**Kick-off memo: six-axis industrial robot arm**

We are to develop a floor-mounted, six-axis jointed robot arm for a firm that rents automation to small factories. Its customers weld, tend machines, grind and pack. An arm changes site several times a year, and is often run by people who are new to robots and drive it into things. Plan for 200 arms a year. The control cabinet stands apart and is a separate project.

**Work**
- 20 kg at the tool flange, with its centre of gravity up to 100 mm beyond the flange.
- At the same time, 12 kg of customer's equipment on the forearm, near the elbow.
- Reach 2,000 mm, from the first axis to the wrist centre, and at least 1,200 mm behind the arm without turning the base.
- Travel: base 150° each way, wrist tilt 120° each way, forearm and tool rotation 300° each way.
- Speeds, from base to tool: at least 60, 70, 120, 150, 240 and 300°/s.
- Repeatability ±0.1 mm.

**Interfaces**
- Tools fit ISO 9409-1-50-4-M6.
- The foot stands on the firm's 550 × 550 mm steel plates, drilled to suit, with four M20 anchors.
- 380 V three-phase, 4.5 kW.
- Compressed air and signals must reach the elbow with no loose hoses along the arm.

**Surroundings and handling**
- Halls at 0 to 40 °C with grinding dust and spray: IP53.
- Under 300 kg, the limit of the firm's hoists.

**Hard use**
- The joints must hold when power fails, and a fitter must be able to free each one with the mains off.
- If a crash damages the base's end stop, it must be replaced on site with the arm in place.
- Forearm and wrist take most of the damage. They must come off on site as one unit.

---

**What a stretched arm asks of its joints**

The worst pose is level and fully stretched. With 815 mm from shoulder to elbow and 930 mm from elbow to wrist centre, the payload alone puts 20 × 9.81 × (0.815 + 0.930 + 0.240) = 389 N m on the shoulder and 20 × 9.81 × 1.170 = 230 N m on the elbow. With the links' own weight, I estimate 1,070 and 408 N m. The 12 kg of equipment adds about 123 and 27 N m. Wrist tilt carries 20 × 9.81 × 0.240 = 47 N m, and about 3 for the wrist itself.

**Dividing two metres**

The shoulder stands 255 mm ahead of the first axis and 685 mm above the floor. The forearm's line runs 165 mm above the elbow axis and is 915 mm long, so reach is 255 + 815 + √(915² + 165²) = 2,000 mm.

A parallel link could drive the elbow from the turret. It would take motor 3 and its reducer, 10 kg, off the elbow and save (3.8 × 0.710 + 6.3 × 0.815) × 9.81 = 77 N m of the shoulder's 1,220. But it adds pivots that get knocked, and it stands in the way when the arm leans over backward. I put the drive at the elbow.

**A base that turns round its own cables**

Eleven leads must rise through axis 1, so its reducer is hollow and motor 1 stands 90 mm off-centre. A 68:22 spur pair and a 55:1 cycloidal reducer give 170:1. The 1.0 kW motor's 4.8 N m becomes 816 N m before losses; I rate the axis at 650, with 1,900 peak. The gears' 0.12 mm of backlash lies before the reducer: 0.12 / 68 / 55 × 2,140 mm is 0.07 mm in all at the stretched flange.

The base is cast iron, with a 28 mm foot. Drive 2's peak of 3,050 N m, taken alone, lifts the rear anchors, 313 mm from the front edge, with 3,050 / (2 × 0.313) = 4.9 kN each.

**Shoulder and elbow held from both sides**

An arm hung on one side of the turret would need fewer pieces, but its cables would have to run outside, round the solid shoulder reducer. I use a fork. The near cheek holds motor 2 and a 201:1 reducer rated 1,225 N m; the far cheek holds a hollow trunnion with a Ø60 bore for cables. The reducer's main bearings take thrust and tilting moment; the thin trunnion bearing takes radial load only, which relieves them.

The elbow repeats this. Motor 3 sits on the upper arm and drives 65:40 gears and a 105:1 reducer rated 410 N m. Its weakest bolted face has twelve M8 of class 12.9 on a 46 mm radius: 12 × 30,000 × 0.12 × 0.046 = 1,990 N m by friction, against a 1,020 peak.

The upper arm is a closed aluminium box with 8 mm walls. At 300 mm from the shoulder it is 211 × 200 mm, and the full shoulder peak stresses it to about 8 MPa. Stiffness decides here, not strength.

**A forearm too slim for a motor beside its cables**

The wrist's cables run along axis 4 in a Ø26 tube. An 80 mm motor beside it would reach 13 + 80 = 93 mm from the axis; the forearm's radius is 79. So a hollow frameless motor, brake and encoder lie on the axis behind a 100:1 strain-wave unit. The axis is rated 100 N m where 50 are needed. The unit's output bearing, good for 580 N m, carries the whole forearm, about 220 N m at rest.

**Wrist motors behind the wrist**

A motor standing on the tilt axis would reach 68 + 96 + 30 = 194 mm from the centre line. Both wrist motors instead lie across the fork's root, with belts of 180 mm centres under covers that end at 92 mm. Tilt uses a 100:1 unit rated 52 N m. Tool rotation goes through mitre gears to a 100:1 unit rated 31 N m, enough for 20 kg held 158 mm off-axis. Tilting also turns motor 6, which the controller must correct.

**Castings, bar and sheet for 200 a year**

Two hundred arms don't justify die-casting tools for links this large. Turret, upper arm, elbow housing and fork are sand-cast in A356-T6, with 1° draft, cores, and about 2.5 mm of stock on most machined faces. Round pieces are turned, the stop bolt is milled from bar, and flat covers and the connector box are laser-cut. The drive boxes are moulded in flame-retardant PC, because two of them sit on hot motors. Motors, reducers, bearings, belts and mitre gears are bought.

**Leads from floor to wrist**

Rubber plugs grip the leads on each side of axis 1, so that the twist spreads over a free length of about 0.94 m. Six go on through the shoulder trunnion and the hollow arm. Five of these pass the elbow's Ø40 trunnion bore. Three of the five end at a plug block, from which two cables go on to the wrist, wound in a coil in the forearm tube. Air and signals end at sockets on the elbow cap.

The large connector doesn't pass the Ø52 bores. Leads are drawn through with bare contacts and latched in afterwards, which makes a harness change slow.

**Crashes and power cuts**

On axis 1 a Ø24 pin meets a stop bolt at 171.6°. The bolt is meant to carry the drive's peak, bend in a crash, and come out from outside after two screws. The peak puts 1,900 / 0.163 = 11.7 kN on it, 47 mm from the root, and about 400 MPa in the nose; untreated C45 can yield from about 305, so the order must ask for the bolt to be quenched and tempered after roughing, to yield at 430 or more. In a Ø36 bore, a nose bent by 8 mm would have only 6 mm beside it and could jam. So bore and shank are oblong, 36 mm high and 54 wide, the way the pin pushes. Rubber pads and buffers end axes 2 and 3; the wrist's limits are the controller's alone.

Every motor has a spring-applied brake. Six buttons on the connector box free them one at a time, with a seventh for the other hand, from a 24 V pack if the mains is off.

**Putting it together**

Reducer 1 goes on the base, then the turret, upper arm and elbow. Drive 4 and the forearm with its wrist are built on benches. The forearm slides onto a hub and is held by twelve radial screws under a two-piece ring. Reamed holes on every axis take a pin or gauge to find zero again.

**The brief, line by line**

- **20 kg:** to be tested. By estimated weights, axis 3 needs 408 of 410 N m and axis 5 needs 50 of 52, so there is almost no margin. The larger reducer 3 below mends the first; on axis 5 the wrist's own share must be found from weighed parts, and above 4.9 N m its reducer must grow.
- **12 kg more at the same time:** missed for continuous holding at full stretch. Axis 3 needs about 435 N m of 410; its peak covers short moves. Axis 2 needs about 1,193 of 1,220. Reducer 3 must be rated a tenth above its load, at 480 N m or more, as the weights are estimates; the elbow's lug and hub have to be laid out round the larger unit. Each kilogram gained at the elbow loads axis 2 with 8 N m more, and it has 27 to spare; if the weighed parts take more, drive 2 must grow too.
- **Reach:** met, 2,000 mm. Behind: met, 815 + 930 − 255 = 1,490 mm.
- **Travel:** met, with ±170° at the base, ±135° tilt, and ±360° for forearm and tool. At full tilt the flange clears the fork's cast root by about 9 mm.
- **Speeds:** met by motor speed, at 70, 83, 138, 168, 270 and 337°/s. Motor 6 is closest to its limit, 5,617 of 6,000 rpm. Lifting 20 kg and the equipment's 12 at full stretch and 83°/s asks 1,193 × 1.45 = 1,730 W of axis 2's 1.5 kW motor before losses, so it is for short moves only.
- **Repeatability:** to be tested.
- **Tool flange:** met, with bolt circle, pilot bore, dowel hole and rim. The flange is Ø76, but its front 8 mm are turned down to the standard's 63, as tools that centre on the rim wouldn't fit otherwise.
- **Foot:** met, 473 × 480 mm with four Ø22 holes. The connector box overhangs it at the rear.
- **Supply:** 380 V met. The motors' ratings add up to 4.85 kW, so 4.5 kW depends on their not all working fully at once; the cabinet must cap their sum, losses included, which is to be tested.
- **Air and signals to the elbow:** met, by a 6 mm hose and a signal lead inside the arm.
- **IP53 and 0 to 40 °C:** to be tested.
- **Mass:** met at 260 kg, before cables and grease, which have 40 kg left below the limit. The single lifting eye is 231 mm off-centre, so a second sling must steady the arm. The turret needs lifting points above the centre of gravity and on both sides of it; their places have to be worked out.
- **Holding the joints:** to be tested. Every motor has a brake, and that of axis 2 must bear about 1,193 / 201 = 5.9 N m. The model names a brake torque for motor 4 only; the orders for the other motors must state theirs. On axes 5 and 6 a torn belt would let the joint go. The manual has both belts checked at each change of site and after each crash, and renewed every second year or at the first crack or worn tooth. It forbids standing under a raised tool.
- **Freeing the joints:** met, with a 24 V pack plugged in: all six brakes together draw 2.6 A, and the inlet takes 5. A freed shoulder or elbow lets the arm fall, so it must be slung from a hoist first.
- **Stop changed on site:** to be tested. The bolt is reached from outside. Its nose has 52 mm to bend in, and the bore is 54 wide, which lets out a bend of (52 − 24) / 2 = 14 mm; a crash test must show that none is larger.
- **Forearm off as one unit:** its screws allow it; drawing out the two wrist cables is to be tested.

One rib in the upper arm and the elbow housing's roof may freeze with small voids. First castings need checking there, and the moulds a feeder or chill if voids show.

**A lift that can tip, an elbow reducer too small**

The lifting points and the stronger reducer 3 are not yet in the model that follows. Both hold up its release.

design.py (build123d, millimetres) builds the pieces and their assembly, and ends with product, the parts list, where each made piece names the folder of its shop programs. Its other words: bodies: what moves as one, the first standing still; joins: how the copies of a body hold; joints: a tree, each at 0 in the pose drawn; after: joints that move first; couples: gears, screws, belts and cables; cables: drawn only; order: each copy with the way it comes from, and how far; show: about six seconds of the product at work; stands: false if it is held, hung or bolted down; mounted: what a wall, door or bench holds; yearly: how many are made in a year; spec: the ratings, loads, sizes and flows of such a product; drives: what moves each axis; tools: tool points with their payload. Part 1 of 5:

FILE: design.py
import math
from bisect import bisect
from dataclasses import dataclass
from functools import cache
from itertools import accumulate, product as crossed

from build123d import *


# ---------------------------------------------------------------- axes and links
SHOULDER_AHEAD, SHOULDER_HEIGHT = 255, 685
ARM_LENGTH, FOREARM_OFFSET, FOREARM_LENGTH, FLANGE_REACH = 815, 165, 915, 140
ARM_RISE, FOREARM_DROP = 42, 10
UPRIGHT, SQUARE = ARM_RISE - 90, 90 + FOREARM_DROP - ARM_RISE  # axis 2 with the upper arm plumb, axis 3 with the forearm square to it
FORWARD, BACKWARD, FOLDED, UNFOLDED = 162.5, 97.5, 85, 95  # their travel from there; a buffer waits just beyond each end
DRAFT = 1  # on castings and mouldings


def polar(r, degrees, centre=(0, 0)):
    return (centre[0] + r * math.cos(math.radians(degrees)), centre[1] + r * math.sin(math.radians(degrees)))


def bearing_to(at):
    return math.degrees(math.atan2(at[1], at[0]))


# Each link's frame has its side view in XY. Z points to the drive side on shoulder and upper arm, away from it on forearm and wrist.
SHOULDER = Plane((-SHOULDER_AHEAD, 0, SHOULDER_HEIGHT), (1, 0, 0), (0, -1, 0)).location
ARM = SHOULDER * Rot(0, 0, ARM_RISE)
ELBOW = ARM * Pos(ARM_LENGTH, 0, 0)
FOREARM = ELBOW * Rot(0, 0, FOREARM_DROP - ARM_RISE) * Rot(0, 180, 0)
WRIST = FOREARM * Pos(FOREARM_LENGTH, FOREARM_OFFSET, 0)
ALONG_X = Plane.YZ.location  # turns a round piece's Z along a link's X
FLIP = Rot(180, 0, 0)

# ---------------------------------------------------------------- ways to build
def outline(points, on=Plane.XY):
    """A face through corners (x, y) or (x, y, radius)."""
    with BuildSketch() as sketch:
        Polygon(*[p[:2] for p in points], align=None)
        for p in points:
            if len(p) > 2:
                fillet(sketch.vertices().sort_by_distance((p[0], p[1], 0))[0], p[2])
    face = sketch.face()
    return on.location * (face if face.normal_at().Z > 0 else -face)


def disc(d, z0, z1, at=(0, 0), on=Plane.XY):
    return on.location * Pos(*at, min(z0, z1)) * Solid.make_cylinder(d / 2, abs(z1 - z0))


def prism(face, z0, z1):
    return Solid.extrude(Pos(0, 0, z0) * face, (0, 0, z1 - z0))


def block(x0, x1, y0, y1, z0, z1, r=0):
    return prism(outline([(x, y, r) if r else (x, y) for x, y in ((x0, y0), (x1, y0), (x1, y1), (x0, y1))]), z0, z1)


def panel(x0, x1, y0, y1, r):
    return outline([(x, y, r) for x, y in ((x0, y0), (x1, y0), (x1, y1), (x0, y1))])


def drafted(face, z0, z1, edge=0, draft=DRAFT):
    """The face raised from z0 to z1, shrinking by the draft; its far rim is rounded by edge."""
    way = 1 if z1 > z0 else -1
    solid = Solid.extrude_taper(Pos(0, 0, z0) * (face if way > 0 else -face), (0, 0, z1 - z0), draft)
    rim = solid.faces().sort_by(Axis.Z)[-1 if way > 0 else 0].edges()
    return solid.fillet(edge, rim) if edge else solid


def chamfered(profile):
    """Corners (d, z) or (d, z, chamfer) of a turned section, with each chamfer drawn out as two corners."""
    out = []
    for k, (d, z, *size) in enumerate(profile):
        for other in (profile[k - 1], profile[(k + 1) % len(profile)]) if size else ():
            step = size[0] / math.hypot((other[0] - d) / 2, other[1] - z)
            out.append((d + (other[0] - d) * step, z + (other[1] - z) * step))
        out += [] if size else [(d, z)]
    return out


def half_section(profile):
    """The sketch of a turned piece, from corners (diameter, z)."""
    return outline([(d / 2, z) for d, z in chamfered(profile)], Plane.XZ)


def ring_section(bore, d, z0, z1, edge=0):
    return half_section([(a, z, edge) if edge else (a, z) for a, z in ((bore, z0), (d, z0), (d, z1), (bore, z1))])


def circle(d, at=(0, 0)):
    return Pos(*at) * Face(Wire.make_circle(d / 2))


def bolt_circle(d, count, start=0, centre=(0, 0)):
    return [polar(d / 2, start + 360 * k / count, centre) for k in range(count)]


def both_sides(points):
    return [(x, s * y) for x, y in points for s in (1, -1)]


def cut(*solids):
    add(list(solids), mode=Mode.SUBTRACT)


def even(rows, count):
    """Rows at even steps, on curves that pass through the given ones and never overshoot them."""
    steps = [math.hypot(b[0] - a[0], max(abs(v - u) for u, v in zip(a[1:], b[1:]))) for a, b in zip(rows, rows[1:])]
    rates = [[(v - u) / h for u, v in zip(a, b)] for a, b, h in zip(rows, rows[1:], steps)]
    slopes = [rates[0], *([2 * p * q / (p + q) if p * q > 0 else 0 for p, q in zip(a, b)] for a, b in zip(rates, rates[1:])), rates[-1]]
    out = []
    for i in range(count):
        s, k = i * sum(steps) / (count - 1), 0
        while k < len(steps) - 1 and s > steps[k]:
            s, k = s - steps[k], k + 1
        t, h = s / steps[k], steps[k]
        out.append([(1 + 2 * t) * (1 - t) ** 2 * a + t * (1 - t) ** 2 * h * p + t * t * (3 - 2 * t) * b + t * t * (t - 1) * h * q
                    for a, b, p, q in zip(rows[k], rows[k + 1], slopes[k], slopes[k + 1])])
    return out


def smooth(fine, ways, spans):
    """A spline through evenly spaced points of a fine polyline, with its two end directions."""
    run = [0, *accumulate((b - a).length for a, b in zip(fine, fine[1:]))]
    spots = [(bisect(run, s := run[-1] * k / spans) - 1, s) for k in range(1, spans)]
    points = [fine[0], *(fine[i] + (fine[i + 1] - fine[i]) * ((s - run[i]) / (run[i + 1] - run[i])) for i, s in spots), fine[-1]]
    return Edge.make_spline(points, [Vector(w).normalized() * (run[-1] / spans) for w in ways], parameters=list(range(spans + 1)), scale=False)


def full(t, n):
    """A point of a superellipse's upper half: n is 2 for an ellipse, 6 for nearly square."""
    return math.copysign(abs(math.cos(t)) ** (2 / n), math.cos(t)), abs(math.sin(t)) ** (2 / n) if 1e-9 < t < math.pi - 1e-9 else 0


TURNS = [k * math.pi / 300 for k in range(301)]
LEAN = math.tan(math.radians(DRAFT))


# ---------------------------------------------------------------- machined features
PITCH = {3: 0.5, 4: 0.7, 5: 0.8, 6: 1, 8: 1.25, 10: 1.5, 16: 2}
CLEARANCE = {3: 3.4, 4: 4.5, 5: 5.5, 6: 6.6, 8: 9, 10: 11}
COUNTERBORE = {3: 6, 4: 8, 5: 10, 6: 11, 8: 14, 10: 17}
TAP_DRILL = {3: 2.5, 4: 3.3, 5: 4.2, 6: 5, 8: 6.8, 10: 8.5, 16: 14}
PLAY, PILOT_PLAY, LARGE_PLAY = 0.04, 0.16, 0.3  # off the shaft: of bought units, between made pieces, at the two large pilots in the turret
BOND = 0.06  # on the bore, for retaining compound
GASKET, GASKET_FREE, FOAM, FOAM_FREE = 1, 1.2, 2, 3  # squeezed and as cut: rubber on machined faces, foam on cast ones
GRIP, SLIT, EDGE_SEAL = 12, 0.6, 12  # the sheet of cable grips and their slits; the foam between box and drum
TIGHT = 0.02  # on the shaft, at press fits
KEY_PLAY = 0.05  # on the width of a hub's keyway, DIN 6885 D10; the shaft's end screw clamps the hub
STOCK, MOST_STOCK = 2.5, 5.8  # on machined faces of castings; at the parting of a wide one
HERE = Location()


def facing(z, way, on=HERE, at=(0, 0)):
    """A frame at a point of the level z, with its Z out of the face: way is 1 if the face looks up, -1 if down."""
    return on * Pos(*at, z) * (HERE if way > 0 else FLIP)


@dataclass
class Holes:
    """A pattern of holes that go in at the level z. kind: drilled, flat, reamed, tapped or tapped through; sink: a counterbore's diameter and depth; cone: a countersink's diameter."""
    at: list
    z: float
    way: int
    d: float
    depth: float
    kind: str = "drilled"
    sink: tuple = ()
    on: Location = None
    cone: float = 0

    @property
    def frames(self):
        return [facing(self.z, self.way, self.on or HERE, p) for p in self.at]

    @property
    def drilled_depth(self):
        return self.depth + (3 * PITCH[self.d] if self.kind == "tapped" else 0)

    def solids(self):
        steps = [(self.d, self.depth)] + ([self.sink] if self.sink else []) + ([(TAP_DRILL[self.d], self.drilled_depth)] if self.kind == "tapped" else [])
        steps.sort(reverse=True)
        corners = [c for (d, deep), above in zip(steps, [0] + [s[1] for s in steps]) for c in ((d, -above), (d, -deep))]
        if self.cone:
            corners[:1] = [(self.cone, 0), (self.d, (self.d - self.cone) / 2)]
        hole = Solid.revolve(half_section([(0, 0), *corners, (0, corners[-1][1])]), 360, Axis.Z)
        return [frame * hole for frame in self.frames]

    def threads(self):
        ends = [[[round(v, 3) for v in (frame * Pos(0, 0, -deep)).position] for deep in (0, self.depth)] for frame in self.frames]
        return [{"male": False, "d": self.d, "pitch": PITCH[self.d], "from": a, "to": b} for a, b in ends]


def tapped(at, z, way, size, depth, through=False, on=None):
    return Holes(at, z, way, size, depth, "tapped through" if through else "tapped", (), on)


def clear(at, z, way, size, depth, sunk=0, on=None):
    return Holes(at, z, way, CLEARANCE[size], depth, "drilled", (COUNTERBORE[size], sunk) if sunk else (), on)


def reamed(at, z, way, d, depth, on=None):
    return Holes(at, z, way, d, depth, "reamed", (), on)


def radial(degrees, z):
    """A frame on the axis at the level z, with its Z outward."""
    return Pos(0, 0, z) * Rot(0, 0, degrees) * ALONG_X


def drain(frame, outside, pilot):
    """A way for old grease, from the port in a reducer's case to a plug; outside and pilot are radii."""
    return [Holes([(0, 0)], outside, 1, TAP_DRILL[10], outside - pilot + 1, on=frame), tapped([(0, 0)], outside, 1, 10, 14, on=frame)]


# Each axis has two reamed holes that line up at its zero. A pin passes both on axes 1, 2, 3 and 5; a gauge with two pins spans them on 4 and 6
ZERO_PIN, SMALL_ZERO_PIN = 8, 4


@dataclass
class Seat:
    """What the mill takes out between the levels top and floor: a bore of diameter shape, or a pocket of that outline.
    island: a spigot's diameter that stays; fit: the wall locates something; lead: the chamfer at its mouth; open: the cutter may run over the outline."""
    name: str
    shape: object
    top: float
    floor: float
    at: tuple = (0, 0)
    island: float = 0
    fit: bool = False
    lead: float = 0
    open: bool = False
    on: Location = None

    @property
    def way(self):
        return 1 if self.top > self.floor else -1

    def solids(self):
        if isinstance(self.shape, Face):
            return [(self.on or HERE) * prism(self.shape, self.top, self.floor)]
        d, deep = self.shape, abs(self.top - self.floor)
        mouth = [(d, -self.lead), (d + 2 * self.lead, 0)] if self.lead else [(d, 0)]
        return [facing(self.top, self.way, self.on or HERE, self.at) * Solid.revolve(half_section([(self.island, 0), (self.island, -deep), (d, -deep), *mouth]), 360, Axis.Z)]


def machine(features):
    for feature in features:
        cut(*feature.solids())


def gear_outline(module, teeth, backlash):
    """Involute teeth of 20 degrees, one of them on X."""
    pitch, tip, root = module * teeth / 2, module * (teeth / 2 + 1), module * (teeth / 2 - 1.25)
    base = pitch * math.cos(math.radians(20))
    involute = lambda r: math.tan(a := math.acos(base / r)) - a
    half = lambda r: math.degrees((math.pi * module - backlash) / (4 * pitch) + involute(pitch) - involute(max(r, base)))
    low, edges = max(base, root), []
    for k in range(teeth):
        turn = 360 * k / teeth
        for side in (-1, 1):
            edges.append(Edge.make_three_point_arc(*(polar(r, turn + side * half(r)) for r in (low, (low + tip) / 2, tip))))
            if low > root:
                edges.append(Edge.make_line(*(polar(r, turn + side * half(low)) for r in (root, low))))
        edges.append(Edge.make_three_point_arc(*(polar(tip, turn + side * half(tip)) for side in (-1, 0, 1))))
        edges.append(Edge.make_three_point_arc(*(polar(root, turn + a) for a in (half(low), 180 / teeth, 360 / teeth - half(low)))))
    return Face(Wire(edges))


# ---------------------------------------------------------------- axis 1: base, reducer and turntable
FOOT_FRONT, FOOT_HALF, FOOT_REAR, FOOT_THICK, FOOT_CORNER = -213, 240, 252, 28, 22
DRUM_D, DRUM_TOP, DRUM_WALL = 400, 326, 11
BAND_D, BAND_UNDER, FLARE = 410, 292, 12  # the band round the drum's top, and the blend at its foot
LUG_UNDER, LUG_FRONT, LUG_REAR, LUG_HALF = 294, -238, 315, 35
PAD_X, PAD_HALF, PAD_TOP = (98, 126), 167.5, 284  # the connector box is screwed to these pads, on foam
PAD_FACE = PAD_HALF - FOAM
DECK, DECK_THICK, FLOOR_OPENING = 234, 22, 340
OUTPUT_1 = DECK + 54
ANCHORS, ANCHOR_D = both_sides([(-158, 208), (100, 208)]), 22  # for M20
JACK_SCREWS, JACK_NUT = both_sides([(-188, 150)]), FOOT_THICK + 1.8
LOCATING_HOLES = both_sides([(230, 60)])
BOX_SCREWS = [(113, z) for z in (48, 122, 196, 270)]
STOP_RADIUS, STOP_D, STOP_LEVEL, STOP_SHANK, STOP_BOSS, STOP_SCREWS = 165, 24, 296, (54, 36, 12), (210, 260), [(34, 0), (-34, 0)]  # the shank's width, height and corners let a bent nose out
STOP_AT, ZERO_1 = (0, -STOP_RADIUS), (LUG_FRONT + 11, 0)
WINDOW_FACE, WINDOW_LEVEL, WINDOW_PLATE, WINDOW_SCREWS = 176, 102, 5, [(s * 73, z) for s in (1, -1) for z in (82, 166)]  # the harness is gripped on this flat
# The cables that rise through axis 1, with their diameters; they lie in a ring in the guard tube
HARNESS = {"power 1": 9, "air": 6, "motor 4": 9, "motor 5": 9, "motor 6": 9, "motor 3": 9, "elbow signals": 6, "shoulder signals": 5, "encoder 1": 6, "power 2": 9, "encoder 2": 8}
LANES, HARNESS_BORE = dict(zip(HARNESS, bolt_circle(39, len(HARNESS)))), 52
SIDE = Plane.XZ.location  # the side view of base and turret, with Z toward the drive side
CASE_1, CARRIER_1 = bolt_circle(233, 12, 15), [polar(82, s * a) for a in (25, 55, 85, 115) for s in (1, -1)]  # bolt circles of reducer 1
STOP_BOLT_AT = facing(-STOP_BOSS[1], -1, SIDE, (0, STOP_LEVEL))
DRAIN_1 = radial(120, DECK - 13)


def both_ways(face, half, edge=0):
    """The face raised to each side of the parting, with draft."""
    return drafted(face, 0, half, edge) + drafted(face, 0, -half, edge)


@cache
def base_outer():
    half_plan = [(FOOT_FRONT, FOOT_HALF - FOOT_CORNER), (FOOT_FRONT + FOOT_CORNER, FOOT_HALF), (165, FOOT_HALF, 170), (FOOT_REAR, 110)]
    plan = outline([(FOOT_FRONT - 5, 0), *half_plan, (FOOT_REAR + 3, 0), *((x, -y, *r) for x, y, *r in half_plan[::-1])])
    lean, edge = LEAN * FOOT_HALF, MOST_STOCK - LEAN * FOOT_HALF
    with BuildPart() as base:
        extrude(outline([(-FOOT_HALF, -edge), (0, -MOST_STOCK), (FOOT_HALF, -edge), (FOOT_HALF, FOOT_THICK), (0, FOOT_THICK + lean), (-FOOT_HALF, FOOT_THICK)], Plane.YZ), 300, both=True)
        add(prism(plan, -20, 50), mode=Mode.INTERSECT)
        revolve(outline([(0, 10), (DRUM_D / 2 + FLARE, 10), (DRUM_D / 2 + FLARE, FOOT_THICK - 2), (DRUM_D / 2, FOOT_THICK + FLARE - 2, FLARE), (DRUM_D / 2, BAND_UNDER - 1),
                         (BAND_D / 2, BAND_UNDER), (BAND_D / 2, DRUM_TOP + STOCK), (0, DRUM_TOP + STOCK)], Plane.XZ))
        add(SIDE * drafted(panel(-54, 54, STOP_LEVEL - 34, DRUM_TOP - 1, 10), 20 - DRUM_D / 2, -STOP_BOSS[1]))
        add(SIDE * both_ways(outline([(PAD_X[0] - 4, 12), (PAD_X[1] + 3, 12), (PAD_X[1] + 3, PAD_TOP), (PAD_X[0] - 4, PAD_TOP)]), PAD_FACE))
        cut(*(SIDE * drafted(panel(88, 140, 32, BAND_UNDER + 4, 8), s * (PAD_HALF + 26), s * PAD_FACE, draft=3) for s in (1, -1)))
        for x0, x1, half in ((LUG_FRONT, -170, 60), (170, LUG_REAR, LUG_HALF)):
            add(SIDE * both_ways(outline([(x0, LUG_UNDER - 1), (x1, LUG_UNDER - 1), (x1, DRUM_TOP - 1), (x0, DRUM_TOP - 1)]), half, 4))
    return base.part


@cache
def base_room():
    inside, under = DRUM_D - 2 * DRUM_WALL, DECK - DECK_THICK
    with BuildPart() as room:
        revolve(outline([(0, -45), (FLOOR_OPENING / 2, -45), (FLOOR_OPENING / 2, 26), (inside / 2, 26, 8), (inside / 2, under, 10), (104.5, under), (104.5, DECK + STOCK),
                         (132, DECK + STOCK), (136, DECK - 4), (inside / 2, DECK - 4, 10), (inside / 2, DRUM_TOP + 45), (0, DRUM_TOP + 45)], Plane.XZ))
        for turn in (60, 120, 180, 240, 300):  # ribs under the deck
            cut(Rot(0, 0, turn) * SIDE * prism(outline([(128, under + 1), (195, under + 1), (195, under - 110)]), -5, 5))
        cut(*(block(66, 135, s * 130, s * 200, 20, PAD_TOP + 14) - disc(360, 0, DRUM_TOP) for s in (1, -1)))  # behind the pads
        cut(block(WINDOW_FACE - 9, 210, -100, 100, 52, 200))
        add(SIDE * block(-26, 26, STOP_LEVEL - 19, STOP_LEVEL + 19, -170, -STOP_BOSS[0], 6))  # room for the stop bolt to bend
        add([SIDE * both_ways(outline([(WINDOW_FACE, 62), (245, 62), (245, 190), (WINDOW_FACE, 190)]), 85), block(WINDOW_FACE, 190, -83, 83, 64, 188)])  # cable window
        add(ALONG_X * block(-66, 66, 74, 174, 150, 190, 10))
    return room.part


def stop_shank(play=0):
    wide, high, corner = STOP_SHANK
    return panel((play - wide) / 2, (wide - play) / 2, (play - high) / 2, (high - play) / 2, corner)


LUG_HOLES = [(LUG_FRONT + 11, 30), (LUG_FRONT + 11, -30), (LUG_REAR - 18, 18), (LUG_REAR - 18, -18)]  # for extra stops
EARTH = Rot(0, 0, -9) * Pos(DRUM_D / 2, 0, 222) * ALONG_X  # earth stud inside the connector box
BASE_JIG = [Holes(LUG_HOLES, DRUM_TOP, 1, 6.6, DRUM_TOP - LUG_UNDER + 2), tapped([(0, 0)], 0, 1, 6, 11, on=EARTH),
            *(tapped(BOX_SCREWS, s * PAD_FACE, s, 6, 11, on=SIDE) for s in (1, -1)), tapped(WINDOW_SCREWS, WINDOW_FACE, 1, 5, 9, True, ALONG_X),
            tapped(STOP_SCREWS, 0, 1, 6, 14, on=STOP_BOLT_AT), *drain(DRAIN_1, DRUM_D / 2, 104)]
BASE_WORK = [
    Seat("foot face", 800, -10, 0, open=True),
    Seat("rim of the drum", BAND_D + 6, DRUM_TOP + 10, DRUM_TOP, open=True),
    Seat("seat of reducer 1", 256, DECK + STOCK, DECK),
    Seat("pilot of reducer 1", 214, DECK, DECK - DECK_THICK - 1, fit=True, lead=1),
    Seat("bore of the stop bolt", stop_shank(), 0, STOP_BOSS[0] - STOP_BOSS[1] - 1, fit=True, on=STOP_BOLT_AT),
    tapped(CASE_1, DECK, 1, 10, DECK_THICK, True),
    Holes(ANCHORS, 0, -1, ANCHOR_D, FOOT_THICK + 3),
    tapped(JACK_SCREWS, 0, -1, 10, FOOT_THICK + 3, True),
    Holes(LOCATING_HOLES, 0, -1, 8, FOOT_THICK + 4, "reamed"),
    reamed([ZERO_1], DRUM_TOP - 1, 1, ZERO_PIN, DRUM_TOP - LUG_UNDER),
]


@cache
def make_base():
    with BuildPart() as base:
        add(base_outer())
        cut(base_room())
        machine(BASE_WORK + BASE_JIG)
    return base.part


def flat(face, thick, work=()):
    with BuildPart() as plate:
        extrude(face, thick, dir=(0, 0, 1))
        machine(work)
    return plate.part


def through(at, d, thick):
    return Holes(at, thick, 1, d, thick)


STOP_TIP, STOP_ROOT = STOP_RADIUS - 10 - STOP_BOSS[1], STOP_BOSS[0] - STOP_BOSS[1]
STOP_NOSE = [(0, STOP_TIP), (STOP_D, STOP_TIP, 1), (STOP_D, STOP_ROOT, 1.5), (STOP_D + 6, STOP_ROOT), (STOP_D + 6, -10), (0, -10)]
STOP_BOLT_WORK = [clear(STOP_SCREWS, 8, 1, 6, 8)]


def lathe_piece(profile, work=()):
    with BuildPart() as piece:
        revolve(half_section(profile))
        machine(work)
    return piece.part


def make_stop_bolt():
    shank = prism(stop_shank(PILOT_PLAY), STOP_ROOT, 0)
    with BuildPart() as bolt:
        revolve(half_section(STOP_NOSE))
        add([shank.fillet(1, shank.faces().sort_by(Axis.Z)[0].edges()), prism(panel(-41, 41, -24, 24, 10), 0, 8)])
        machine(STOP_BOLT_WORK)
    return bolt.part


def make_window_plate():
    """Closes the base's window. Each lead is drawn through with bare crimp contacts, which are then latched into the outlet that the leads share."""
    return flat(panel(-80, 80, 66, 185, 6), WINDOW_PLATE, [through([(0, WINDOW_LEVEL)], HARNESS_BORE, WINDOW_PLATE), through(WINDOW_SCREWS, 5.5, WINDOW_PLATE)])


def slit_grip(bore, holes):
    """A rubber plug for that bore. Each cable is laid in through a slit; holes: its diameter, its place, the slit's direction."""
    with BuildPart() as grip:
        with BuildSketch():
            Circle(bore / 2 + 0.75)
            for d, at, heading in holes:
                with Locations(Location(at, heading)):
                    Circle(d / 2, mode=Mode.SUBTRACT)
                    Rectangle(bore, SLIT, align=(Align.MIN, Align.CENTER), mode=Mode.SUBTRACT)
        extrude(amount=GRIP)
    return grip.part


@cache
def make_harness_grip():
    return slit_grip(HARNESS_BORE, [(HARNESS[name], at, bearing_to(at)) for name, at in LANES.items()])


def make_pad_gasket():
    return flat(panel(PAD_X[0] + 2, PAD_X[1], 36, PAD_TOP - 3, 2), FOAM_FREE, [through(BOX_SCREWS, 7, FOAM_FREE)])


MODULE, BACKLASH = 2, 0.12
# The flanks are ground after hardening, for 16 m/s on axis 3; only the hobbing is programmed
WHEEL_1, PINION_1, WHEEL_3, PINION_3 = 68, 22, 65, 40  # teeth
MOTOR_1_AT = (-MODULE * (WHEEL_1 + PINION_1) / 2, 0)
TABLE_D, TABLE_TOP, TABLE_RIM, TABLE_HUB = 374, 334, 18, 256  # turntable
TABLE_BOLTS = bolt_circle(352, 12, 15)
GUARD_D, GUARD_COLLAR = 60, (65, 3)
GREASE_1 = [polar(52, 60), polar(52, -60)]  # fill and vent of reducer 1, under the hatch; old grease leaves by the drain in the base
O_RING = (2.8, 1.5)  # groove for a cord of 2
TURNTABLE_WORK = [
    Seat("pilot of motor 1", 95, TABLE_TOP, TABLE_TOP - 4, MOTOR_1_AT, fit=True, lead=0.5),
    Seat("room of the pinion", 54, TABLE_TOP - 4, OUTPUT_1 + 5, MOTOR_1_AT),
    Seat("O-ring groove", 102 + O_RING[0], TABLE_TOP, TABLE_TOP - O_RING[1], MOTOR_1_AT, island=102 - O_RING[0]),
    Seat("seat of the guard tube", GUARD_D + BOND, TABLE_TOP, TABLE_TOP - 17, fit=True, lead=0.5),
    Seat("rim", TABLE_D + 10, OUTPUT_1 - 3, TABLE_TOP - TABLE_RIM, island=TABLE_HUB, open=True),
    Seat("pilot of reducer 1", 196, OUTPUT_1 - 3, OUTPUT_1, fit=True, lead=0.5),
    Seat("room of the wheel", 146, OUTPUT_1, TABLE_TOP - 16),
    clear(CARRIER_1, TABLE_TOP, 1, 10, TABLE_TOP - OUTPUT_1, 11),
    tapped(bolt_circle(130, 4, 45, MOTOR_1_AT), TABLE_TOP, 1, 8, 18, True),
    clear(TABLE_BOLTS, TABLE_TOP - TABLE_RIM, -1, 8, TABLE_RIM, 8.5),
    Seat("collar of the stop pin", STOP_D + 6.5, TABLE_TOP, TABLE_TOP - 4.2, STOP_AT),
    reamed([STOP_AT], TABLE_TOP - 4.2, 1, STOP_D, TABLE_RIM - 4),
    tapped(GREASE_1, TABLE_TOP, 1, 6, 16, True),
]


def make_turntable():
    with BuildPart() as table:
        add(disc(TABLE_D - LARGE_PLAY, OUTPUT_1 - 3, TABLE_TOP))
        machine(TURNTABLE_WORK)
    return table.part


GUARD_1 = [(HARNESS_BORE, -150, 1), (GUARD_D, -150, 2), (GUARD_D, 0), (GUARD_COLLAR[0], 0), (*GUARD_COLLAR, 0.5), (HARNESS_BORE, GUARD_COLLAR[1], 1)]  # a lip seal runs on each end
# The stop pin's collar is shut in between turntable and turret, and its upper end clocks the turret
STOP_PIN = [(0, -49), (STOP_D - 2 * PLAY, -49, 1), (STOP_D - 2 * PLAY, -4.2), (STOP_D + 6, -4.2), (STOP_D + 6, -0.2), (STOP_D - 2 * PLAY, -0.2), (STOP_D - 2 * PLAY, 18, 1), (0, 18)]


def make_guard_tube_1():
    with BuildPart() as tube:
        revolve(half_section(GUARD_1))
    return tube.part


def make_stop_pin():
    with BuildPart() as pin:
        revolve(half_section(STOP_PIN))
    return pin.part


def tip_d(teeth):
    return MODULE * (teeth + 2)


WHEEL_1_BOLTS = bolt_circle(98, 6)
WHEEL_1_BLANK = [(64, 0), (112, 0), (112, -3, 0.5), (122, -3, 0.5), (122, 3), (tip_d(WHEEL_1), 3), (tip_d(WHEEL_1), 21), (80, 21, 0.5), (80, 12.5), (64, 12.5)]
WHEEL_1_WORK = [clear(WHEEL_1_BOLTS, 21, 1, 5, 21, 6)]
SHAFT_D, KEY_WIDE, KEY_TOP = 19, 6, 12.3  # the large motors' shafts and their keyways, DIN 6885
PINION_1_BLANK = [(SHAFT_D, 0, 0.5), (tip_d(PINION_1), 0), (tip_d(PINION_1), 24), (26, 24), (26, 16.5), (SHAFT_D, 16.5)]
PINION_3_BLANK = [(SHAFT_D, 0, 0.5), (tip_d(PINION_3), 0), (tip_d(PINION_3), 12), (38, 12), (38, 24, 0.5), (26, 24), (26, 16.5), (SHAFT_D, 16.5)]
WHEEL_3_BOLTS = bolt_circle(27, 4)
WHEEL_3_BLANK = [(0, -3), (14 - PLAY, -3, 0.5), (14 - PLAY, 0), (38, 0, 0.5), (38, 32), (tip_d(WHEEL_3), 32), (tip_d(WHEEL_3), 42), (0, 42)]
WHEEL_3_WORK = [clear(WHEEL_3_BOLTS, 42, 1, 4, 42, 9)]


def keyway(key, top, long):
    return block(0, top, -(key + KEY_PLAY) / 2, (key + KEY_PLAY) / 2, -1, long)


def spur_gear(blank, teeth, work=(), keyed=False):
    with BuildPart() as gear:
        revolve(half_section([(min(d, tip_d(teeth)) + (d == tip_d(teeth)), z, *c) for d, z, *c in blank]))
        add(prism(gear_outline(MODULE, teeth, BACKLASH), -10, 60), mode=Mode.INTERSECT)
        machine(work)
        if keyed:
            cut(keyway(KEY_WIDE, KEY_TOP, 25))
    return gear.part


def make_wheel_1():
    return spur_gear(WHEEL_1_BLANK, WHEEL_1, WHEEL_1_WORK)


def make_pinion_1():
    return spur_gear(PINION_1_BLANK, PINION_1, keyed=True)


def make_wheel_3():
    return spur_gear(WHEEL_3_BLANK, WHEEL_3, WHEEL_3_WORK)


def make_pinion_3():
    return spur_gear(PINION_3_BLANK, PINION_3, keyed=True)


# ---------------------------------------------------------------- connector box
BOX_SHEET, BOX_RADIUS, BOX_TOP, BOX_FLOOR, BOX_FRONT, BOX_SKIRT = 2.5, 2.5, 290, 46, 100, 12
BOX_HALF = PAD_HALF + BOX_SHEET
BOX_KNEE, BOX_REAR, BOX_SWEEP = (162, 217), (376, 488), 26  # x at the top and at the floor: of the side's bend, of the back; the slopes' angle in plan
SEAM = 0.1


def box_x(ends, z):
    return ends[0] + (ends[1] - ends[0]) * (BOX_TOP - z) / (BOX_TOP - BOX_FLOOR)


def slope_point(x, z):
    """A point on the outside of the slope on the drive side."""
    return Vector(x, -BOX_HALF + (x - box_x(BOX_KNEE, z)) * math.tan(math.radians(BOX_SWEEP)), z)


KNEE_LOW, KNEE_HIGH = slope_point(BOX_KNEE[1], BOX_FLOOR), slope_point(BOX_KNEE[0], BOX_TOP)
SLOPE_ALONG = Vector(*polar(1, BOX_SWEEP))
SLOPE = Plane(KNEE_LOW, SLOPE_ALONG, SLOPE_ALONG.cross(KNEE_HIGH - KNEE_LOW))
BACK = Plane((BOX_REAR[1], 0, BOX_FLOOR), (0, 1, 0), (BOX_TOP - BOX_FLOOR, 0, BOX_REAR[1] - BOX_REAR[0]))
BOX_SIDE, BOX_ROOF = Plane((0, -BOX_HALF, 0), (1, 0, 0), (0, -1, 0)), Plane.XY.offset(BOX_TOP)
LID_EDGE = [(6, 2, 4), (296, 2, 4), (190, 240, 4), (-42, 240, 4)]
LID_WINDOW = [(20, 20, 6), (268, 20, 6), (178, 222, 6), (-20, 222, 6)]
LID_SCREWS = [(14, 10), (148, 10), (282, 10), (184, 232), (76, 232), (-31, 232)]
LID_OUTLETS, BACK_OUTLETS = [((140, 88), 40), ((100, 186), 20)], [((0, 140), 40), ((0, 218), 20)]  # place, thread
BOARD_AT, BOARD_SIZE = (44, 122), (56, 130)  # board behind the lid
BOARD_HOLES = [(x * 22, y * 59) for x in (1, -1) for y in (1, -1)]
BRACKET_SCREWS = [(16, 191), (17, 165), (23, 122), (27, 101), (165, 166), (171, 122), (176, 28)]  # in the lid, for the brackets of the floor cables
# On the far slope: a button for each brake and, for the other hand, one that enables them; an inlet for a 24 V service pack
BUTTONS, BUTTON_D, SERVICE_INLET_AT = [*((36 * k, 185) for k in range(6)), (40, 70)], 19, (150, 80)
FAR_SLOPE = Plane((KNEE_LOW.X, -KNEE_LOW.Y, KNEE_LOW.Z), (-SLOPE_ALONG.X, SLOPE_ALONG.Y, 0), (SLOPE.z_dir.X, -SLOPE.z_dir.Y, SLOPE.z_dir.Z))


def inner_half(point, normal):
    """Half the width that a plate with this outer point and normal can have between the two wings."""
    at = [Vector(point) - normal * t for t in (0, BOX_SHEET)]
    reach = [(BOX_SHEET + SEAM + SLOPE.z_dir.dot(Vector(p.X, 0, p.Z) - SLOPE.origin)) / SLOPE.z_dir.Y for p in at]
    return min(PAD_HALF - SEAM, *reach)


@dataclass
class Bent:
    """A sheet with one bend: the outer planes of its two legs, the ends of the bend's sharp edge, and each leg's further corners from the edge's end round to its start."""
    planes: tuple
    edge: tuple
    corners: tuple

    @property
    def angle(self):
        return self.planes[0].z_dir.get_angle(self.planes[1].z_dir)

    def leg(self, k):
        """The leg's outline on its outer face, beginning with the line where the bend ends."""
        along = (self.edge[1] - self.edge[0]).normalized()
        away = along.cross(self.planes[k].z_dir)
        away *= math.copysign((BOX_RADIUS + BOX_SHEET) * math.tan(math.radians(self.angle / 2)), away.dot(Vector(self.corners[k][0]) - self.edge[1]))
        return [self.edge[0] + away, self.edge[1] + away, *map(Vector, self.corners[k])]

    def solids(self):
        first, second = (p.z_dir for p in self.planes)
        a, b = self.leg(0)[:2]
        bend = Solid.revolve(Face(Wire.make_polygon([a, b, b - first * BOX_SHEET, a - first * BOX_SHEET])), self.angle, Axis(a - first * (BOX_RADIUS + BOX_SHEET), first.cross(second)))
        return [bend, *(Solid.extrude(Face(Wire.make_polygon(self.leg(k))), -self.planes[k].z_dir * BOX_SHEET) for k in (0, 1))]


WING_LOW = FOOT_THICK + 6
WING = Bent((SLOPE, BOX_SIDE), (slope_point(box_x(BOX_KNEE, WING_LOW), WING_LOW), KNEE_HIGH),
            ([slope_point(BOX_REAR[0], BOX_TOP), slope_point(BOX_REAR[1], BOX_FLOOR), slope_point(392, BOX_SKIRT), slope_point(262, BOX_SKIRT), slope_point(262, WING_LOW)],
             [(BOX_FRONT, -BOX_HALF, BOX_TOP), (BOX_FRONT, -BOX_HALF, WING_LOW)]))


def between_wings(z, rear):
    """The corners of a level plate with its top at z, from its rear edge round by the drum."""
    wide = lambda x: inner_half((x, 0, z), Vector(0, 0, 1))
    knee = rear - (PAD_HALF - SEAM - wide(rear)) / math.tan(math.radians(BOX_SWEEP))
    start = math.degrees(math.acos((PAD_X[1] + 5) / (DRUM_D / 2 + 2)))
    half = [(knee, PAD_HALF - SEAM), (PAD_X[1] + 5, PAD_HALF - SEAM), *(polar(DRUM_D / 2 + 2, start * (1 - k / 8)) for k in range(8))]
    return [(x, y, z) for x, y in [*half, (DRUM_D / 2 + 2, 0), *((x, -y) for x, y in half[::-1])]]


ROOF_HALF = min(inner_half((BOX_REAR[0], 0, BOX_TOP), n) for n in (BACK.z_dir, Vector(0, 0, 1))) - 0.4
BACK_HALF = inner_half(BACK.origin, BACK.z_dir)
HOOD = Bent((BACK, BOX_ROOF), (Vector(BOX_REAR[0], -ROOF_HALF, BOX_TOP), Vector(BOX_REAR[0], ROOF_HALF, BOX_TOP)),
            ([(BOX_REAR[1], s * BACK_HALF, BOX_FLOOR) for s in (1, -1)], between_wings(BOX_TOP, BOX_REAR[0])))
WING_HOLES = [clear(BOX_SCREWS, BOX_HALF, 1, 6, BOX_SHEET, on=SIDE)]
CLINCH_HOLE, LID_STUD, FLOOR_STUD = 5.4, (215, 52), (330, 20)  # for M4 clinch nuts; the earth studs
NUT_HOLES = [Holes(LID_SCREWS, 0, 1, CLINCH_HOLE, BOX_SHEET, on=SLOPE.location)]
HOOD_HOLES = [Holes([at], 0, 1, d + 0.5, BOX_SHEET, on=BACK.location) for at, d in BACK_OUTLETS]
BUTTON_HOLES = [Holes(at, 0, 1, d, BOX_SHEET, on=SLOPE.location) for at, d in ((BUTTONS, BUTTON_D + 0.3), ([SERVICE_INLET_AT], 20.5))]


def make_box_wing_near():
    with BuildPart() as wing:
        add(WING.solids())
        cut(SLOPE.location * prism(outline(LID_WINDOW), 1, -5))
        machine(WING_HOLES + NUT_HOLES)
    return wing.part


def make_box_wing_far():
    with BuildPart() as wing:
        add(WING.solids())
        machine(WING_HOLES + BUTTON_HOLES)
        mirror(about=Plane.XZ, mode=Mode.REPLACE)
    return wing.part


def make_box_hood():
    with BuildPart() as hood:
        add(HOOD.solids())
        machine(HOOD_HOLES)
    return hood.part


def make_box_floor():
    rear = box_x(BOX_REAR, BOX_FLOOR + BOX_SHEET) - BOX_SHEET / BACK.z_dir.X - SEAM
    half = inner_half((rear, 0, BOX_FLOOR + BOX_SHEET), Vector(0, 0, 1))
    return flat(outline([(rear, -half), (rear, half), *(p[:2] for p in between_wings(BOX_FLOOR + BOX_SHEET, rear))]), BOX_SHEET, [through([FLOOR_STUD], 6, BOX_SHEET)])


def make_box_seal():
    """Foam along the box's roof and floor; the drum squeezes it from 12 to 9."""
    return flat(((circle(DRUM_D + 18) - circle(DRUM_D - 6)) & panel(PAD_X[1] + 1, 250, SEAM - PAD_HALF, PAD_HALF - SEAM, 1)).face(), EDGE_SEAL)


LID_THICK = 2
STANDOFFS = [(BOARD_AT[0] + x, BOARD_AT[1] + y) for x, y in BOARD_HOLES]
LID_WORK = [Holes(STANDOFFS, LID_THICK, 1, 4.2, LID_THICK, "reamed")]


def make_box_lid():
    return flat(outline(LID_EDGE), LID_THICK, [through(LID_SCREWS, 4.5, LID_THICK), through(BRACKET_SCREWS, CLINCH_HOLE, LID_THICK), through([LID_STUD], 6, LID_THICK),
                                               *(through([at], d + 0.5, LID_THICK) for at, d in LID_OUTLETS), *LID_WORK])


def make_lid_gasket():
    return flat(outline(LID_EDGE) - outline(LID_WINDOW), GASKET_FREE, [through(LID_SCREWS, 4.5, GASKET_FREE)])


BOARD_THICK, CELL_HOLES = 1.6, [(x * 8.475, -28.5) for x in (1, -1)]  # for the cell's holder


def make_battery_board():
    w, h = BOARD_SIZE
    return flat(outline([(x * w / 2, y * h / 2) for x, y in ((-1, -1), (1, -1), (1, 1), (-1, 1))]), BOARD_THICK, [through(BOARD_HOLES + CELL_HOLES, 3.2, BOARD_THICK)])


# ---------------------------------------------------------------- turret and axis 2
FLANGE_D, FLANGE_UNDER, FLANGE_TOP = 506, 329, 358
HEAD_D, HEAD_HALF, FORK_GAP, SADDLE, TURRET_WALL = 280, 174, 103, 507, 10
RECESS_D = 222
# The turret's column: height, front, half width at the front, widest place, half width there, rear, fullness of the rear.
COLUMN = [(350, -212, 146, -50, 210, 228, 2.1), (364, -187, 130, -55, 184, 203, 2.1), (380, -174, 122, -60, 172, 186, 2.2), (398, -178, 121, -63, 169, 177, 2.3),
          (420, -196, 122, -65, 168, 170, 2.3), (450, -227, 124, -65, 168, 160, 2.4), (490, -264, 127, -70, 168, 137, 2.5), (515, -286, 130, -80, 168, 110, 2.7),
          (555, -318, 134, -105, 168, 57, 3), (605, -342, 138, -145, 168, -4, 3.5), (652, -350, 140, -175, 168, -52, 4), (695, -350, 140, -195, 168, -84, 4.5),
          (750, -345, 140, -215, 168, -137, 4.5)]
COLUMN_EDGE = 16
SADDLE_FRONT = [(-221, 395), (-182, SADDLE)]  # the upper arm swings down to pads on this line
FLANGE_FRONT = (-246, -221)  # a flat lets the arm sink into those pads before it meets the flange
FRONT_PAD, FRONT_PADS, REAR_PAD, REAR_PAD_AT = (70, 50, 12), (-60, 20), (22, 90, 25), 104.5  # buffers of axis 2; the front ones lie beside the arm's strip
ZERO_2, ZERO_TAB = 152, 26
EYE_POST, CONDUIT_POST, POST_D = ((208, -100), 417), ((155, -100), 468), 46
HATCH = [(x, y, 50) for x, y in ((-156, -91), (86, -91), (86, 91), (-156, 91))]
HATCH_SCREWS = both_sides([(-158, 84), (80, 86)])
LEAD_ENTRY, LEAD_ENTRY_D, LEAD_LANES = (-58, 520), 30, (4.75, -4.75)
CUP_SEAT, CUP_TOP, CUP_D = 126, 146, 176  # cup that carries motor 2 and holds the carrier of reducer 2
CUP_BOLTS, CASE_2, CARRIER_2 = bolt_circle(198, 12), bolt_circle(204, 12, 15), [polar(68, a + b) for a in (0, 90, 180, 270) for b in (-32, -14, 14, 32)]
TRUNNION_2_SEAT, TRUNNION_2_D, TRUNNION_2_BOLTS = -118, 82, bolt_circle(104, 6)  # far side
FAR_FLOOR, FAR_OPENING, FAR_SCREWS = -163, 192, bolt_circle(207, 6, 30)


def column_section(z, front, half_front, widest, half, rear, n, edge):
    side = [Vector(widest + (rear - widest) * c, half * s, z) for c, s in (full(t, n) for t in TURNS[:151])]
    side += [Vector(widest + (front + edge - widest) * k / 20, half - (half - half_front) * (k / 20) ** 2.5, z) for k in range(1, 21)]
    way, edges = (side[-1] - side[-2]).normalized(), []
    for s in (1, -1):
        flip = lambda v: Vector(v.X, s * v.Y, v.Z)
        nose = Vector(front, s * (half_front - 1.4 * edge), z)
        edges += [smooth([flip(p) for p in side], [(-LEAN, s, 0), flip(way)], 12), Edge.make_spline([flip(side[-1]), nose], [flip(way), (-2 * LEAN, -s, 0)]),
                  Edge.make_line(nose, (front - 2 * LEAN * abs(nose.Y), 0, z))]
    return Wire(edges)


def column(wall=0):
    rows = [(z, f + 1.3 * wall, hf - wall, w, h - wall, r - 1.3 * wall, n) for z, f, hf, w, h, r, n in COLUMN]
    return Solid.make_loft([column_section(*row, COLUMN_EDGE - wall / 2) for row in even(rows, 26)])


def swing_room(grow=0):
    """What the upper arm sweeps between the turret's cheeks."""
    (x0, z0), (x1, z1) = SADDLE_FRONT
    side = outline([(-450, z0 - grow), (x0 + grow, z0 - grow), (x1 + grow, z1 - grow), (260, z1 - grow), (260, 900), (-450, 900)])
    return SIDE * prism(side, -FORK_GAP - grow, FORK_GAP + grow)


@cache
def turret_outer():
    under = FLANGE_UNDER - MOST_STOCK
    with BuildPart() as turret:
        revolve(outline([(0, under - 1), (FLANGE_D / 2, under - 1), (FLANGE_D / 2, FLANGE_TOP, 14), (150, FLANGE_TOP + 8), (0, FLANGE_TOP + 8)], Plane.XZ))
        add(SIDE * both_ways(outline([(FLANGE_FRONT[0], under), (300, under), (300, 400), (FLANGE_FRONT[1], 400)]), FLANGE_D / 2 + 1), mode=Mode.INTERSECT)
        add(column())
        for side in (1, -1):
            add(SHOULDER * drafted(circle(HEAD_D + 2), side * (FORK_GAP - 4), side * HEAD_HALF, 16))
        add(SHOULDER * drafted(outline([(-58, 120), (-24, 120), (-24, 151, 3), (-58, 151, 3)]), FORK_GAP - 3, FORK_GAP + 20))  # zero mark
        add(SHOULDER * drafted(outline([(-16, 120), (16, 120), (16, ZERO_2 + 12, 8), (-16, ZERO_2 + 12, 8)]), 3 - FORK_GAP, -FORK_GAP - ZERO_TAB))  # for the zero pin
        cut(swing_room())
        for at, top in (EYE_POST, CONDUIT_POST):
            add(disc(POST_D, FLANGE_UNDER + 10, top, at))
        web = outline([(90, FLANGE_UNDER + 12), (EYE_POST[0][0], FLANGE_UNDER + 12), (EYE_POST[0][0], EYE_POST[1] - 2), (CONDUIT_POST[0][0], EYE_POST[1] - 2), (CONDUIT_POST[0][0], CONDUIT_POST[1] - 2), (90, CONDUIT_POST[1] - 2)])
        add(SIDE * Pos(0, 0, -EYE_POST[0][1]) * both_ways(web, POST_D / 2 - 2))  # joins the two posts to the column
    return turret.part


@cache
def turret_room():
    with BuildPart() as room:
        add(column(TURRET_WALL))
        cut(block(-300, 300, -300, 300, 300, FLANGE_TOP + 12), swing_room(TURRET_WALL))
        cut(SHOULDER * disc(HEAD_D - 24, 50, 200))
        add(SHOULDER * disc(FAR_OPENING + 16, -FORK_GAP - TURRET_WALL, FAR_FLOOR + 12))
        cut(SHOULDER * disc(140, -90, TRUNNION_2_SEAT - STOCK), SHOULDER * disc(HEAD_D - 24, FAR_FLOOR + 12, -200))
        add([disc(304, 280, FLANGE_TOP + 14, (-6, 0)), prism(outline(HATCH), SADDLE - 25, SADDLE + 20)])
        cut(disc(STOP_D + 24, TABLE_TOP - STOCK, FLANGE_TOP + 16, STOP_AT))
        add(SHOULDER * Solid.revolve(half_section([(0, 80), (CUP_D - 5, 80), (CUP_D - 5, CUP_SEAT + STOCK), (RECESS_D - 5, CUP_SEAT + STOCK), (RECESS_D - 5, 205), (0, 205)]), 360, Axis.Z))
        add(SHOULDER * Solid.revolve(half_section([(0, -80), (TRUNNION_2_D - 5, -80), (TRUNNION_2_D - 5, -130), (FAR_OPENING, -130), (FAR_OPENING, -205), (0, -205)]), 360, Axis.Z))
    return room.part


TURRET_WORK = [
    Seat("underside", FLANGE_D + 6, FLANGE_UNDER - 10, FLANGE_UNDER, open=True),
    Seat("pilot of the turntable", TABLE_D, FLANGE_UNDER, TABLE_TOP, fit=True, lead=1),
    Seat("hole of the stop pin", STOP_D + 0.1, TABLE_TOP, TABLE_TOP + 19, STOP_AT),
    Seat("recess and seat of the motor cup", RECESS_D, HEAD_HALF, CUP_SEAT, lead=2, on=SHOULDER),
    Seat("pilot of the motor cup", CUP_D, CUP_SEAT, FORK_GAP - 1, fit=True, lead=1, on=SHOULDER),
    Seat("recess of the far plate", RECESS_D, -HEAD_HALF, FAR_FLOOR, lead=2, on=SHOULDER),
    Seat("seat of the trunnion", 128, TRUNNION_2_SEAT - STOCK, TRUNNION_2_SEAT, on=SHOULDER),
    Seat("pilot of the trunnion", TRUNNION_2_D, TRUNNION_2_SEAT, 1 - FORK_GAP, fit=True, lead=1, on=SHOULDER),
    Seat("entry of the leads", LEAD_ENTRY_D, 172, 148, LEAD_ENTRY, on=SIDE),
    tapped(TABLE_BOLTS, TABLE_TOP, -1, 8, 18),
    tapped(CUP_BOLTS, CUP_SEAT, 1, 10, CUP_SEAT - FORK_GAP, True, SHOULDER),
    tapped(TRUNNION_2_BOLTS, TRUNNION_2_SEAT, -1, 8, -TRUNNION_2_SEAT - FORK_GAP, True, SHOULDER),
    tapped(FAR_SCREWS, FAR_FLOOR, -1, 5, 12, True, SHOULDER),
    reamed([ZERO_1], FLANGE_UNDER, -1, ZERO_PIN, 10),
    reamed([(0, ZERO_2)], -FORK_GAP - ZERO_TAB, -1, ZERO_PIN, ZERO_TAB, SHOULDER),
]
TURRET_JIG = [tapped(HATCH_SCREWS, SADDLE, 1, 5, TURRET_WALL, True), tapped([EYE_POST[0]], EYE_POST[1], 1, 16, 31), tapped([CONDUIT_POST[0]], CONDUIT_POST[1], 1, 10, 20)]


@cache
def make_turret():
    with BuildPart() as turret:
        add(turret_outer())
        cut(turret_room())
        machine(TURRET_WORK + TURRET_JIG)
    return turret.part


def make_stop_pad():
    wide, long, thick = FRONT_PAD
    return flat(panel(-wide / 2, wide / 2, 0, long, 4), thick)


def make_rear_pad():
    with BuildPart() as pad:
        Box(*REAR_PAD, align=(Align.CENTER, Align.CENTER, Align.MIN))
    return pad.part


HATCH_EDGE = [(x, y, 14) for x, y in ((-170, -98), (92, -98), (92, 98), (-170, 98))]


def make_hatch_cover():
    return flat(outline(HATCH_EDGE), 2, [through(HATCH_SCREWS, 6, 2)])


def make_hatch_gasket():
    return flat(outline(HATCH_EDGE) - outline(HATCH), FOAM_FREE, [through(HATCH_SCREWS, 6, FOAM_FREE)])


OUTPUT_2, MOTOR_2_SEAT = 45, 65
PLATE_THICK, FAR_THICK = 3, 5
CLUSTER, CLUSTER_PLUG = [(-23, 85), (0, 85), (23, 85)], (0, 68)
BREATHER, PLATE_SCREW = polar(73, 194), polar(86, 315)

# Reducer 2 is filled at the cluster's plug and vents at the breather: each by a pipe beside the motor and a cross drilling to the cup's bore.
# The breather lies below the grease's level, so a spring keeps its valve shut in running
# Old grease leaves at the reducer's far end, by the drain in the arm's hub
PIPES, PIPE_D, PIPE_FOOT = [CLUSTER_PLUG, BREATHER], 10, 54
CROSS_WAYS = [radial(bearing_to(at), PIPE_FOOT - 2) for at in PIPES]
CARRIER_2_SCREWS = [p for p in CARRIER_2 if math.dist(p, BREATHER) > PIPE_D]  # the breather's pipe takes the place of the sixteenth
MOTOR_CUP = [(44, OUTPUT_2), (160, OUTPUT_2), (160, OUTPUT_2 - 3, 0.5), (CUP_D - LARGE_PLAY, OUTPUT_2 - 3, 1), (CUP_D - LARGE_PLAY, CUP_SEAT), (RECESS_D - 3, CUP_SEAT, 0.5), (RECESS_D - 3, CUP_TOP, 0.5),
             (158, CUP_TOP, 0.5), (158, MOTOR_2_SEAT), (95, MOTOR_2_SEAT, 0.5), (95, MOTOR_2_SEAT - 4), (44, MOTOR_2_SEAT - 4)]
MOTOR_CUP_WORK = [
    Seat("O-ring groove", 102 + O_RING[0], OUTPUT_2, OUTPUT_2 + O_RING[1], island=102 - O_RING[0]),
    clear(CUP_BOLTS, CUP_TOP, 1, 10, CUP_TOP - CUP_SEAT, 11),
    Seat("O-ring groove under the motor", 102 + O_RING[0], MOTOR_2_SEAT, MOTOR_2_SEAT - O_RING[1], island=102 - O_RING[0]),
    clear(CARRIER_2_SCREWS, MOTOR_2_SEAT, 1, 10, MOTOR_2_SEAT - OUTPUT_2, 11),
    tapped([*CLUSTER, PLATE_SCREW], CUP_TOP, 1, 5, 11),
    Holes(PIPES, MOTOR_2_SEAT, 1, PIPE_D + 0.1, MOTOR_2_SEAT - PIPE_FOOT, "flat"),
]
MOTOR_2_BOLTS = tapped(bolt_circle(130, 4, 45), OUTPUT_2, -1, 8, MOTOR_2_SEAT - OUTPUT_2, True)
MOTOR_CUP_JIG = [hole for way in CROSS_WAYS for hole in (Holes([(0, 0)], CUP_D / 2, 1, TAP_DRILL[8], 67, on=way), tapped([(0, 0)], CUP_D / 2, 1, 8, 10, on=way))]
PIPE_ENDS = (PIPE_FOOT, CUP_TOP + PLATE_THICK)
PIPE_JIG = [tapped([(0, 0)], PIPE_ENDS[1], 1, 6, 13)]


def make_motor_cup():
    return lathe_piece(MOTOR_CUP, [MOTOR_2_BOLTS, *MOTOR_CUP_WORK, *MOTOR_CUP_JIG])


def make_grease_pipe():
    with BuildPart() as pipe:
        revolve(ring_section(TAP_DRILL[6], PIPE_D, *PIPE_ENDS))
        machine(PIPE_JIG)
    return pipe.part


# Each trunnion slides in its bearing, which lines it up before its screws are tightened.
SHOULDER_TRUNNION = [(60, 0, 3), (124, 0, 0.5), (124, 10, 0.5), (TRUNNION_2_D - PILOT_PLAY, 10), (TRUNNION_2_D - PILOT_PLAY, 26, 0.5), (80 - TIGHT, 26), (80 - TIGHT, 44, 1), (60, 44, 3)]
# The harness comes in between two screws, in two layers of three: each cable's place along and across that way
SHOULDER_WAY, SHOULDER_GRIP_AT = SHOULDER * Rot(0, 0, -30), -105
SHOULDER_LANES = dict(zip(("motor 4", "motor 5", "motor 6", "elbow signals", "motor 3", "air"), crossed((-5.5, 5.5), (-11, 0, 11))))
SHOULDER_TRUNNION_WORK = [clear(TRUNNION_2_BOLTS, 0, -1, 8, 10)]


def make_shoulder_trunnion():
    return lathe_piece(SHOULDER_TRUNNION, SHOULDER_TRUNNION_WORK)


def make_shoulder_grip():
    return slit_grip(SHOULDER_TRUNNION[0][0], [(HARNESS[name], at, 180 * (at[0] < 0)) for name, at in SHOULDER_LANES.items()])


def make_shoulder_plate_near():
    window = outline([(x * 56, y * 56, 6) for x, y in ((-1, -1), (1, -1), (1, 1), (-1, 1))])
    return flat(circle(RECESS_D - 2) - window, PLATE_THICK, [through([*CLUSTER, PLATE_SCREW], 5.5, PLATE_THICK), through(PIPES, PIPE_D + 1, PLATE_THICK)])


CLUSTER_THICK = 5


def make_cluster_plate():
    return flat(outline([(-52, 96, 10), (0, 51, 13), (52, 96, 10)]), CLUSTER_THICK, [through(CLUSTER, 5.5, CLUSTER_THICK), through([CLUSTER_PLUG], 6.6, CLUSTER_THICK)])


# The twin box on each side of the shoulder: each lobe's left, right, bottom and top.
LOBES, LOBE_DEEP, MOULD_WALL, BOX_SEAT = [(-57, 28, -68, 27), (31, 93, -72, 17)], 50, 3, 7
SLEEVE_D, SLEEVE_HOLE, SLEEVE_FLANGE = 6, 6.2, 1  # a steel sleeve under each screw of a moulded box takes its pull past the plastic
SLEEVE_TOP = BOX_SEAT + SLEEVE_FLANGE
LOBE_STEPS = [(-32, 22, 0, 42, 8, 40), (42, 82, 0, 25, 4, 40), (10, 50, -60, 9, 4, 38)]  # left, right, bottom, top, corner radius, depth
BOX_PLUGS, PLUG_SCREWS = [(-22, -68), (60, -72)], [(-15, -15), (15, 15)]
TWIN_BOX_SCREWS = [(-41, 10), (-41, -22), (14, 34)]
VENT_AT = (62, 25)
FAR_BOX_UP, FAR_LEAD, GROMMET_HOLE = 28, (0, 5), 13
FAR_BOX = Pos(0, FAR_BOX_UP, FAR_FLOOR - FAR_THICK) * Rot(0, 180, 0)
FAR_PLATE_WORK = [tapped([(-x, y + FAR_BOX_UP) for x, y in TWIN_BOX_SCREWS], FAR_THICK, 1, 4, FAR_THICK, True)]


def make_shoulder_plate_far():
    return flat(circle(RECESS_D - 2), FAR_THICK, [through(FAR_SCREWS, 5.5, FAR_THICK), through([FAR_LEAD], GROMMET_HOLE, FAR_THICK), *FAR_PLATE_WORK])


def on_wall(x, y, side):
    """A frame halfway up a drafted wall of the box, with Z out of it."""
    return Plane((x, y - side * LEAN * (LOBE_DEEP / 2 - MOULD_WALL), LOBE_DEEP / 2), (1, 0, 0), (0, side, LEAN)).location


PLUG_FRAMES, VENT_FRAME = [on_wall(*at, -1) for at in BOX_PLUGS], on_wall(*VENT_AT, 1)
SHOULDER_BOX_JIG = [*(Holes(at, 0, 1, d, 7, on=frame) for frame in PLUG_FRAMES for at, d in (([(0, 0)], 20), (PLUG_SCREWS, 2.3))), Holes([(0, 0)], 0, 1, 4.8, MOULD_WALL + 1, on=VENT_FRAME)]


def chamfered_box(x0, x1, y0, y1, corner, low, high, edge, inset):
    """A drafted box with chamfered corners and top edges; inset moves every face but the bottom inward."""
    def ring(z, shrink):
        w, h, c = (x1 - x0) / 2 - shrink, (y1 - y0) / 2 - shrink, corner - 0.586 * shrink
        half = [(w, c - h), (w, h - c), (w - c, h), (c - w, h)]
        return Wire.make_polygon([((x0 + x1) / 2 + s * x, (y0 + y1) / 2 + s * y, z) for s in (1, -1) for x, y in half])
    knee = high - edge - 0.414 * inset
    at_knee = inset + LEAN * (knee - low)
    return Solid.make_loft([ring(low, inset), ring(knee, at_knee), ring(high - inset, at_knee + high - inset - knee)], True)


def drafted_step(x0, x1, y0, y1, r, low, high, inset):
    return drafted(outline([(x, y, max(1.5, r - inset)) for x, y in ((x0 + inset, y0 + inset), (x1 - inset, y0 + inset), (x1 - inset, y1 - inset), (x0 + inset, y1 - inset))]), low, high - inset)


def screw_wells(screws, foot, high, bosses):
    """The wells that the screws go down, or the bosses round them; foot is the level that the floor stands on."""
    seat = foot + BOX_SEAT
    profile = ([(0, foot), (12.6, foot), (12.6 + LEAN * high, foot + high), (0, foot + high)] if bosses else
               [(0, foot), (SLEEVE_HOLE, foot), (SLEEVE_HOLE + 0.2, seat), (8.2, seat), (8.2 + LEAN * high * 1.1, foot + high), (0, foot + high)])
    return [Pos(*at) * Solid.revolve(half_section(profile), 360, Axis.Z) for at in screws]


def shoulder_box_form(inset=0):
    with BuildPart() as box:
        add([chamfered_box(*lobe, 8, MOULD_WALL, LOBE_DEEP, 5, inset) for lobe in LOBES])
        add([drafted_step(*step, MOULD_WALL, deep, inset) for *step, deep in LOBE_STEPS])
        cut(*screw_wells(TWIN_BOX_SCREWS, 0, LOBE_DEEP + 1, inset))
        if inset:  # ribs for the plugs' screws
            cut(*(drafted(outline([(x + u - 3, y), (x + u + 3, y), (x + u + 3, y + 7.5), (x + u - 3, y + 7.5)]), LOBE_DEEP, 1, draft=0.6) for x, y in BOX_PLUGS for u, v in PLUG_SCREWS))
    return box.part
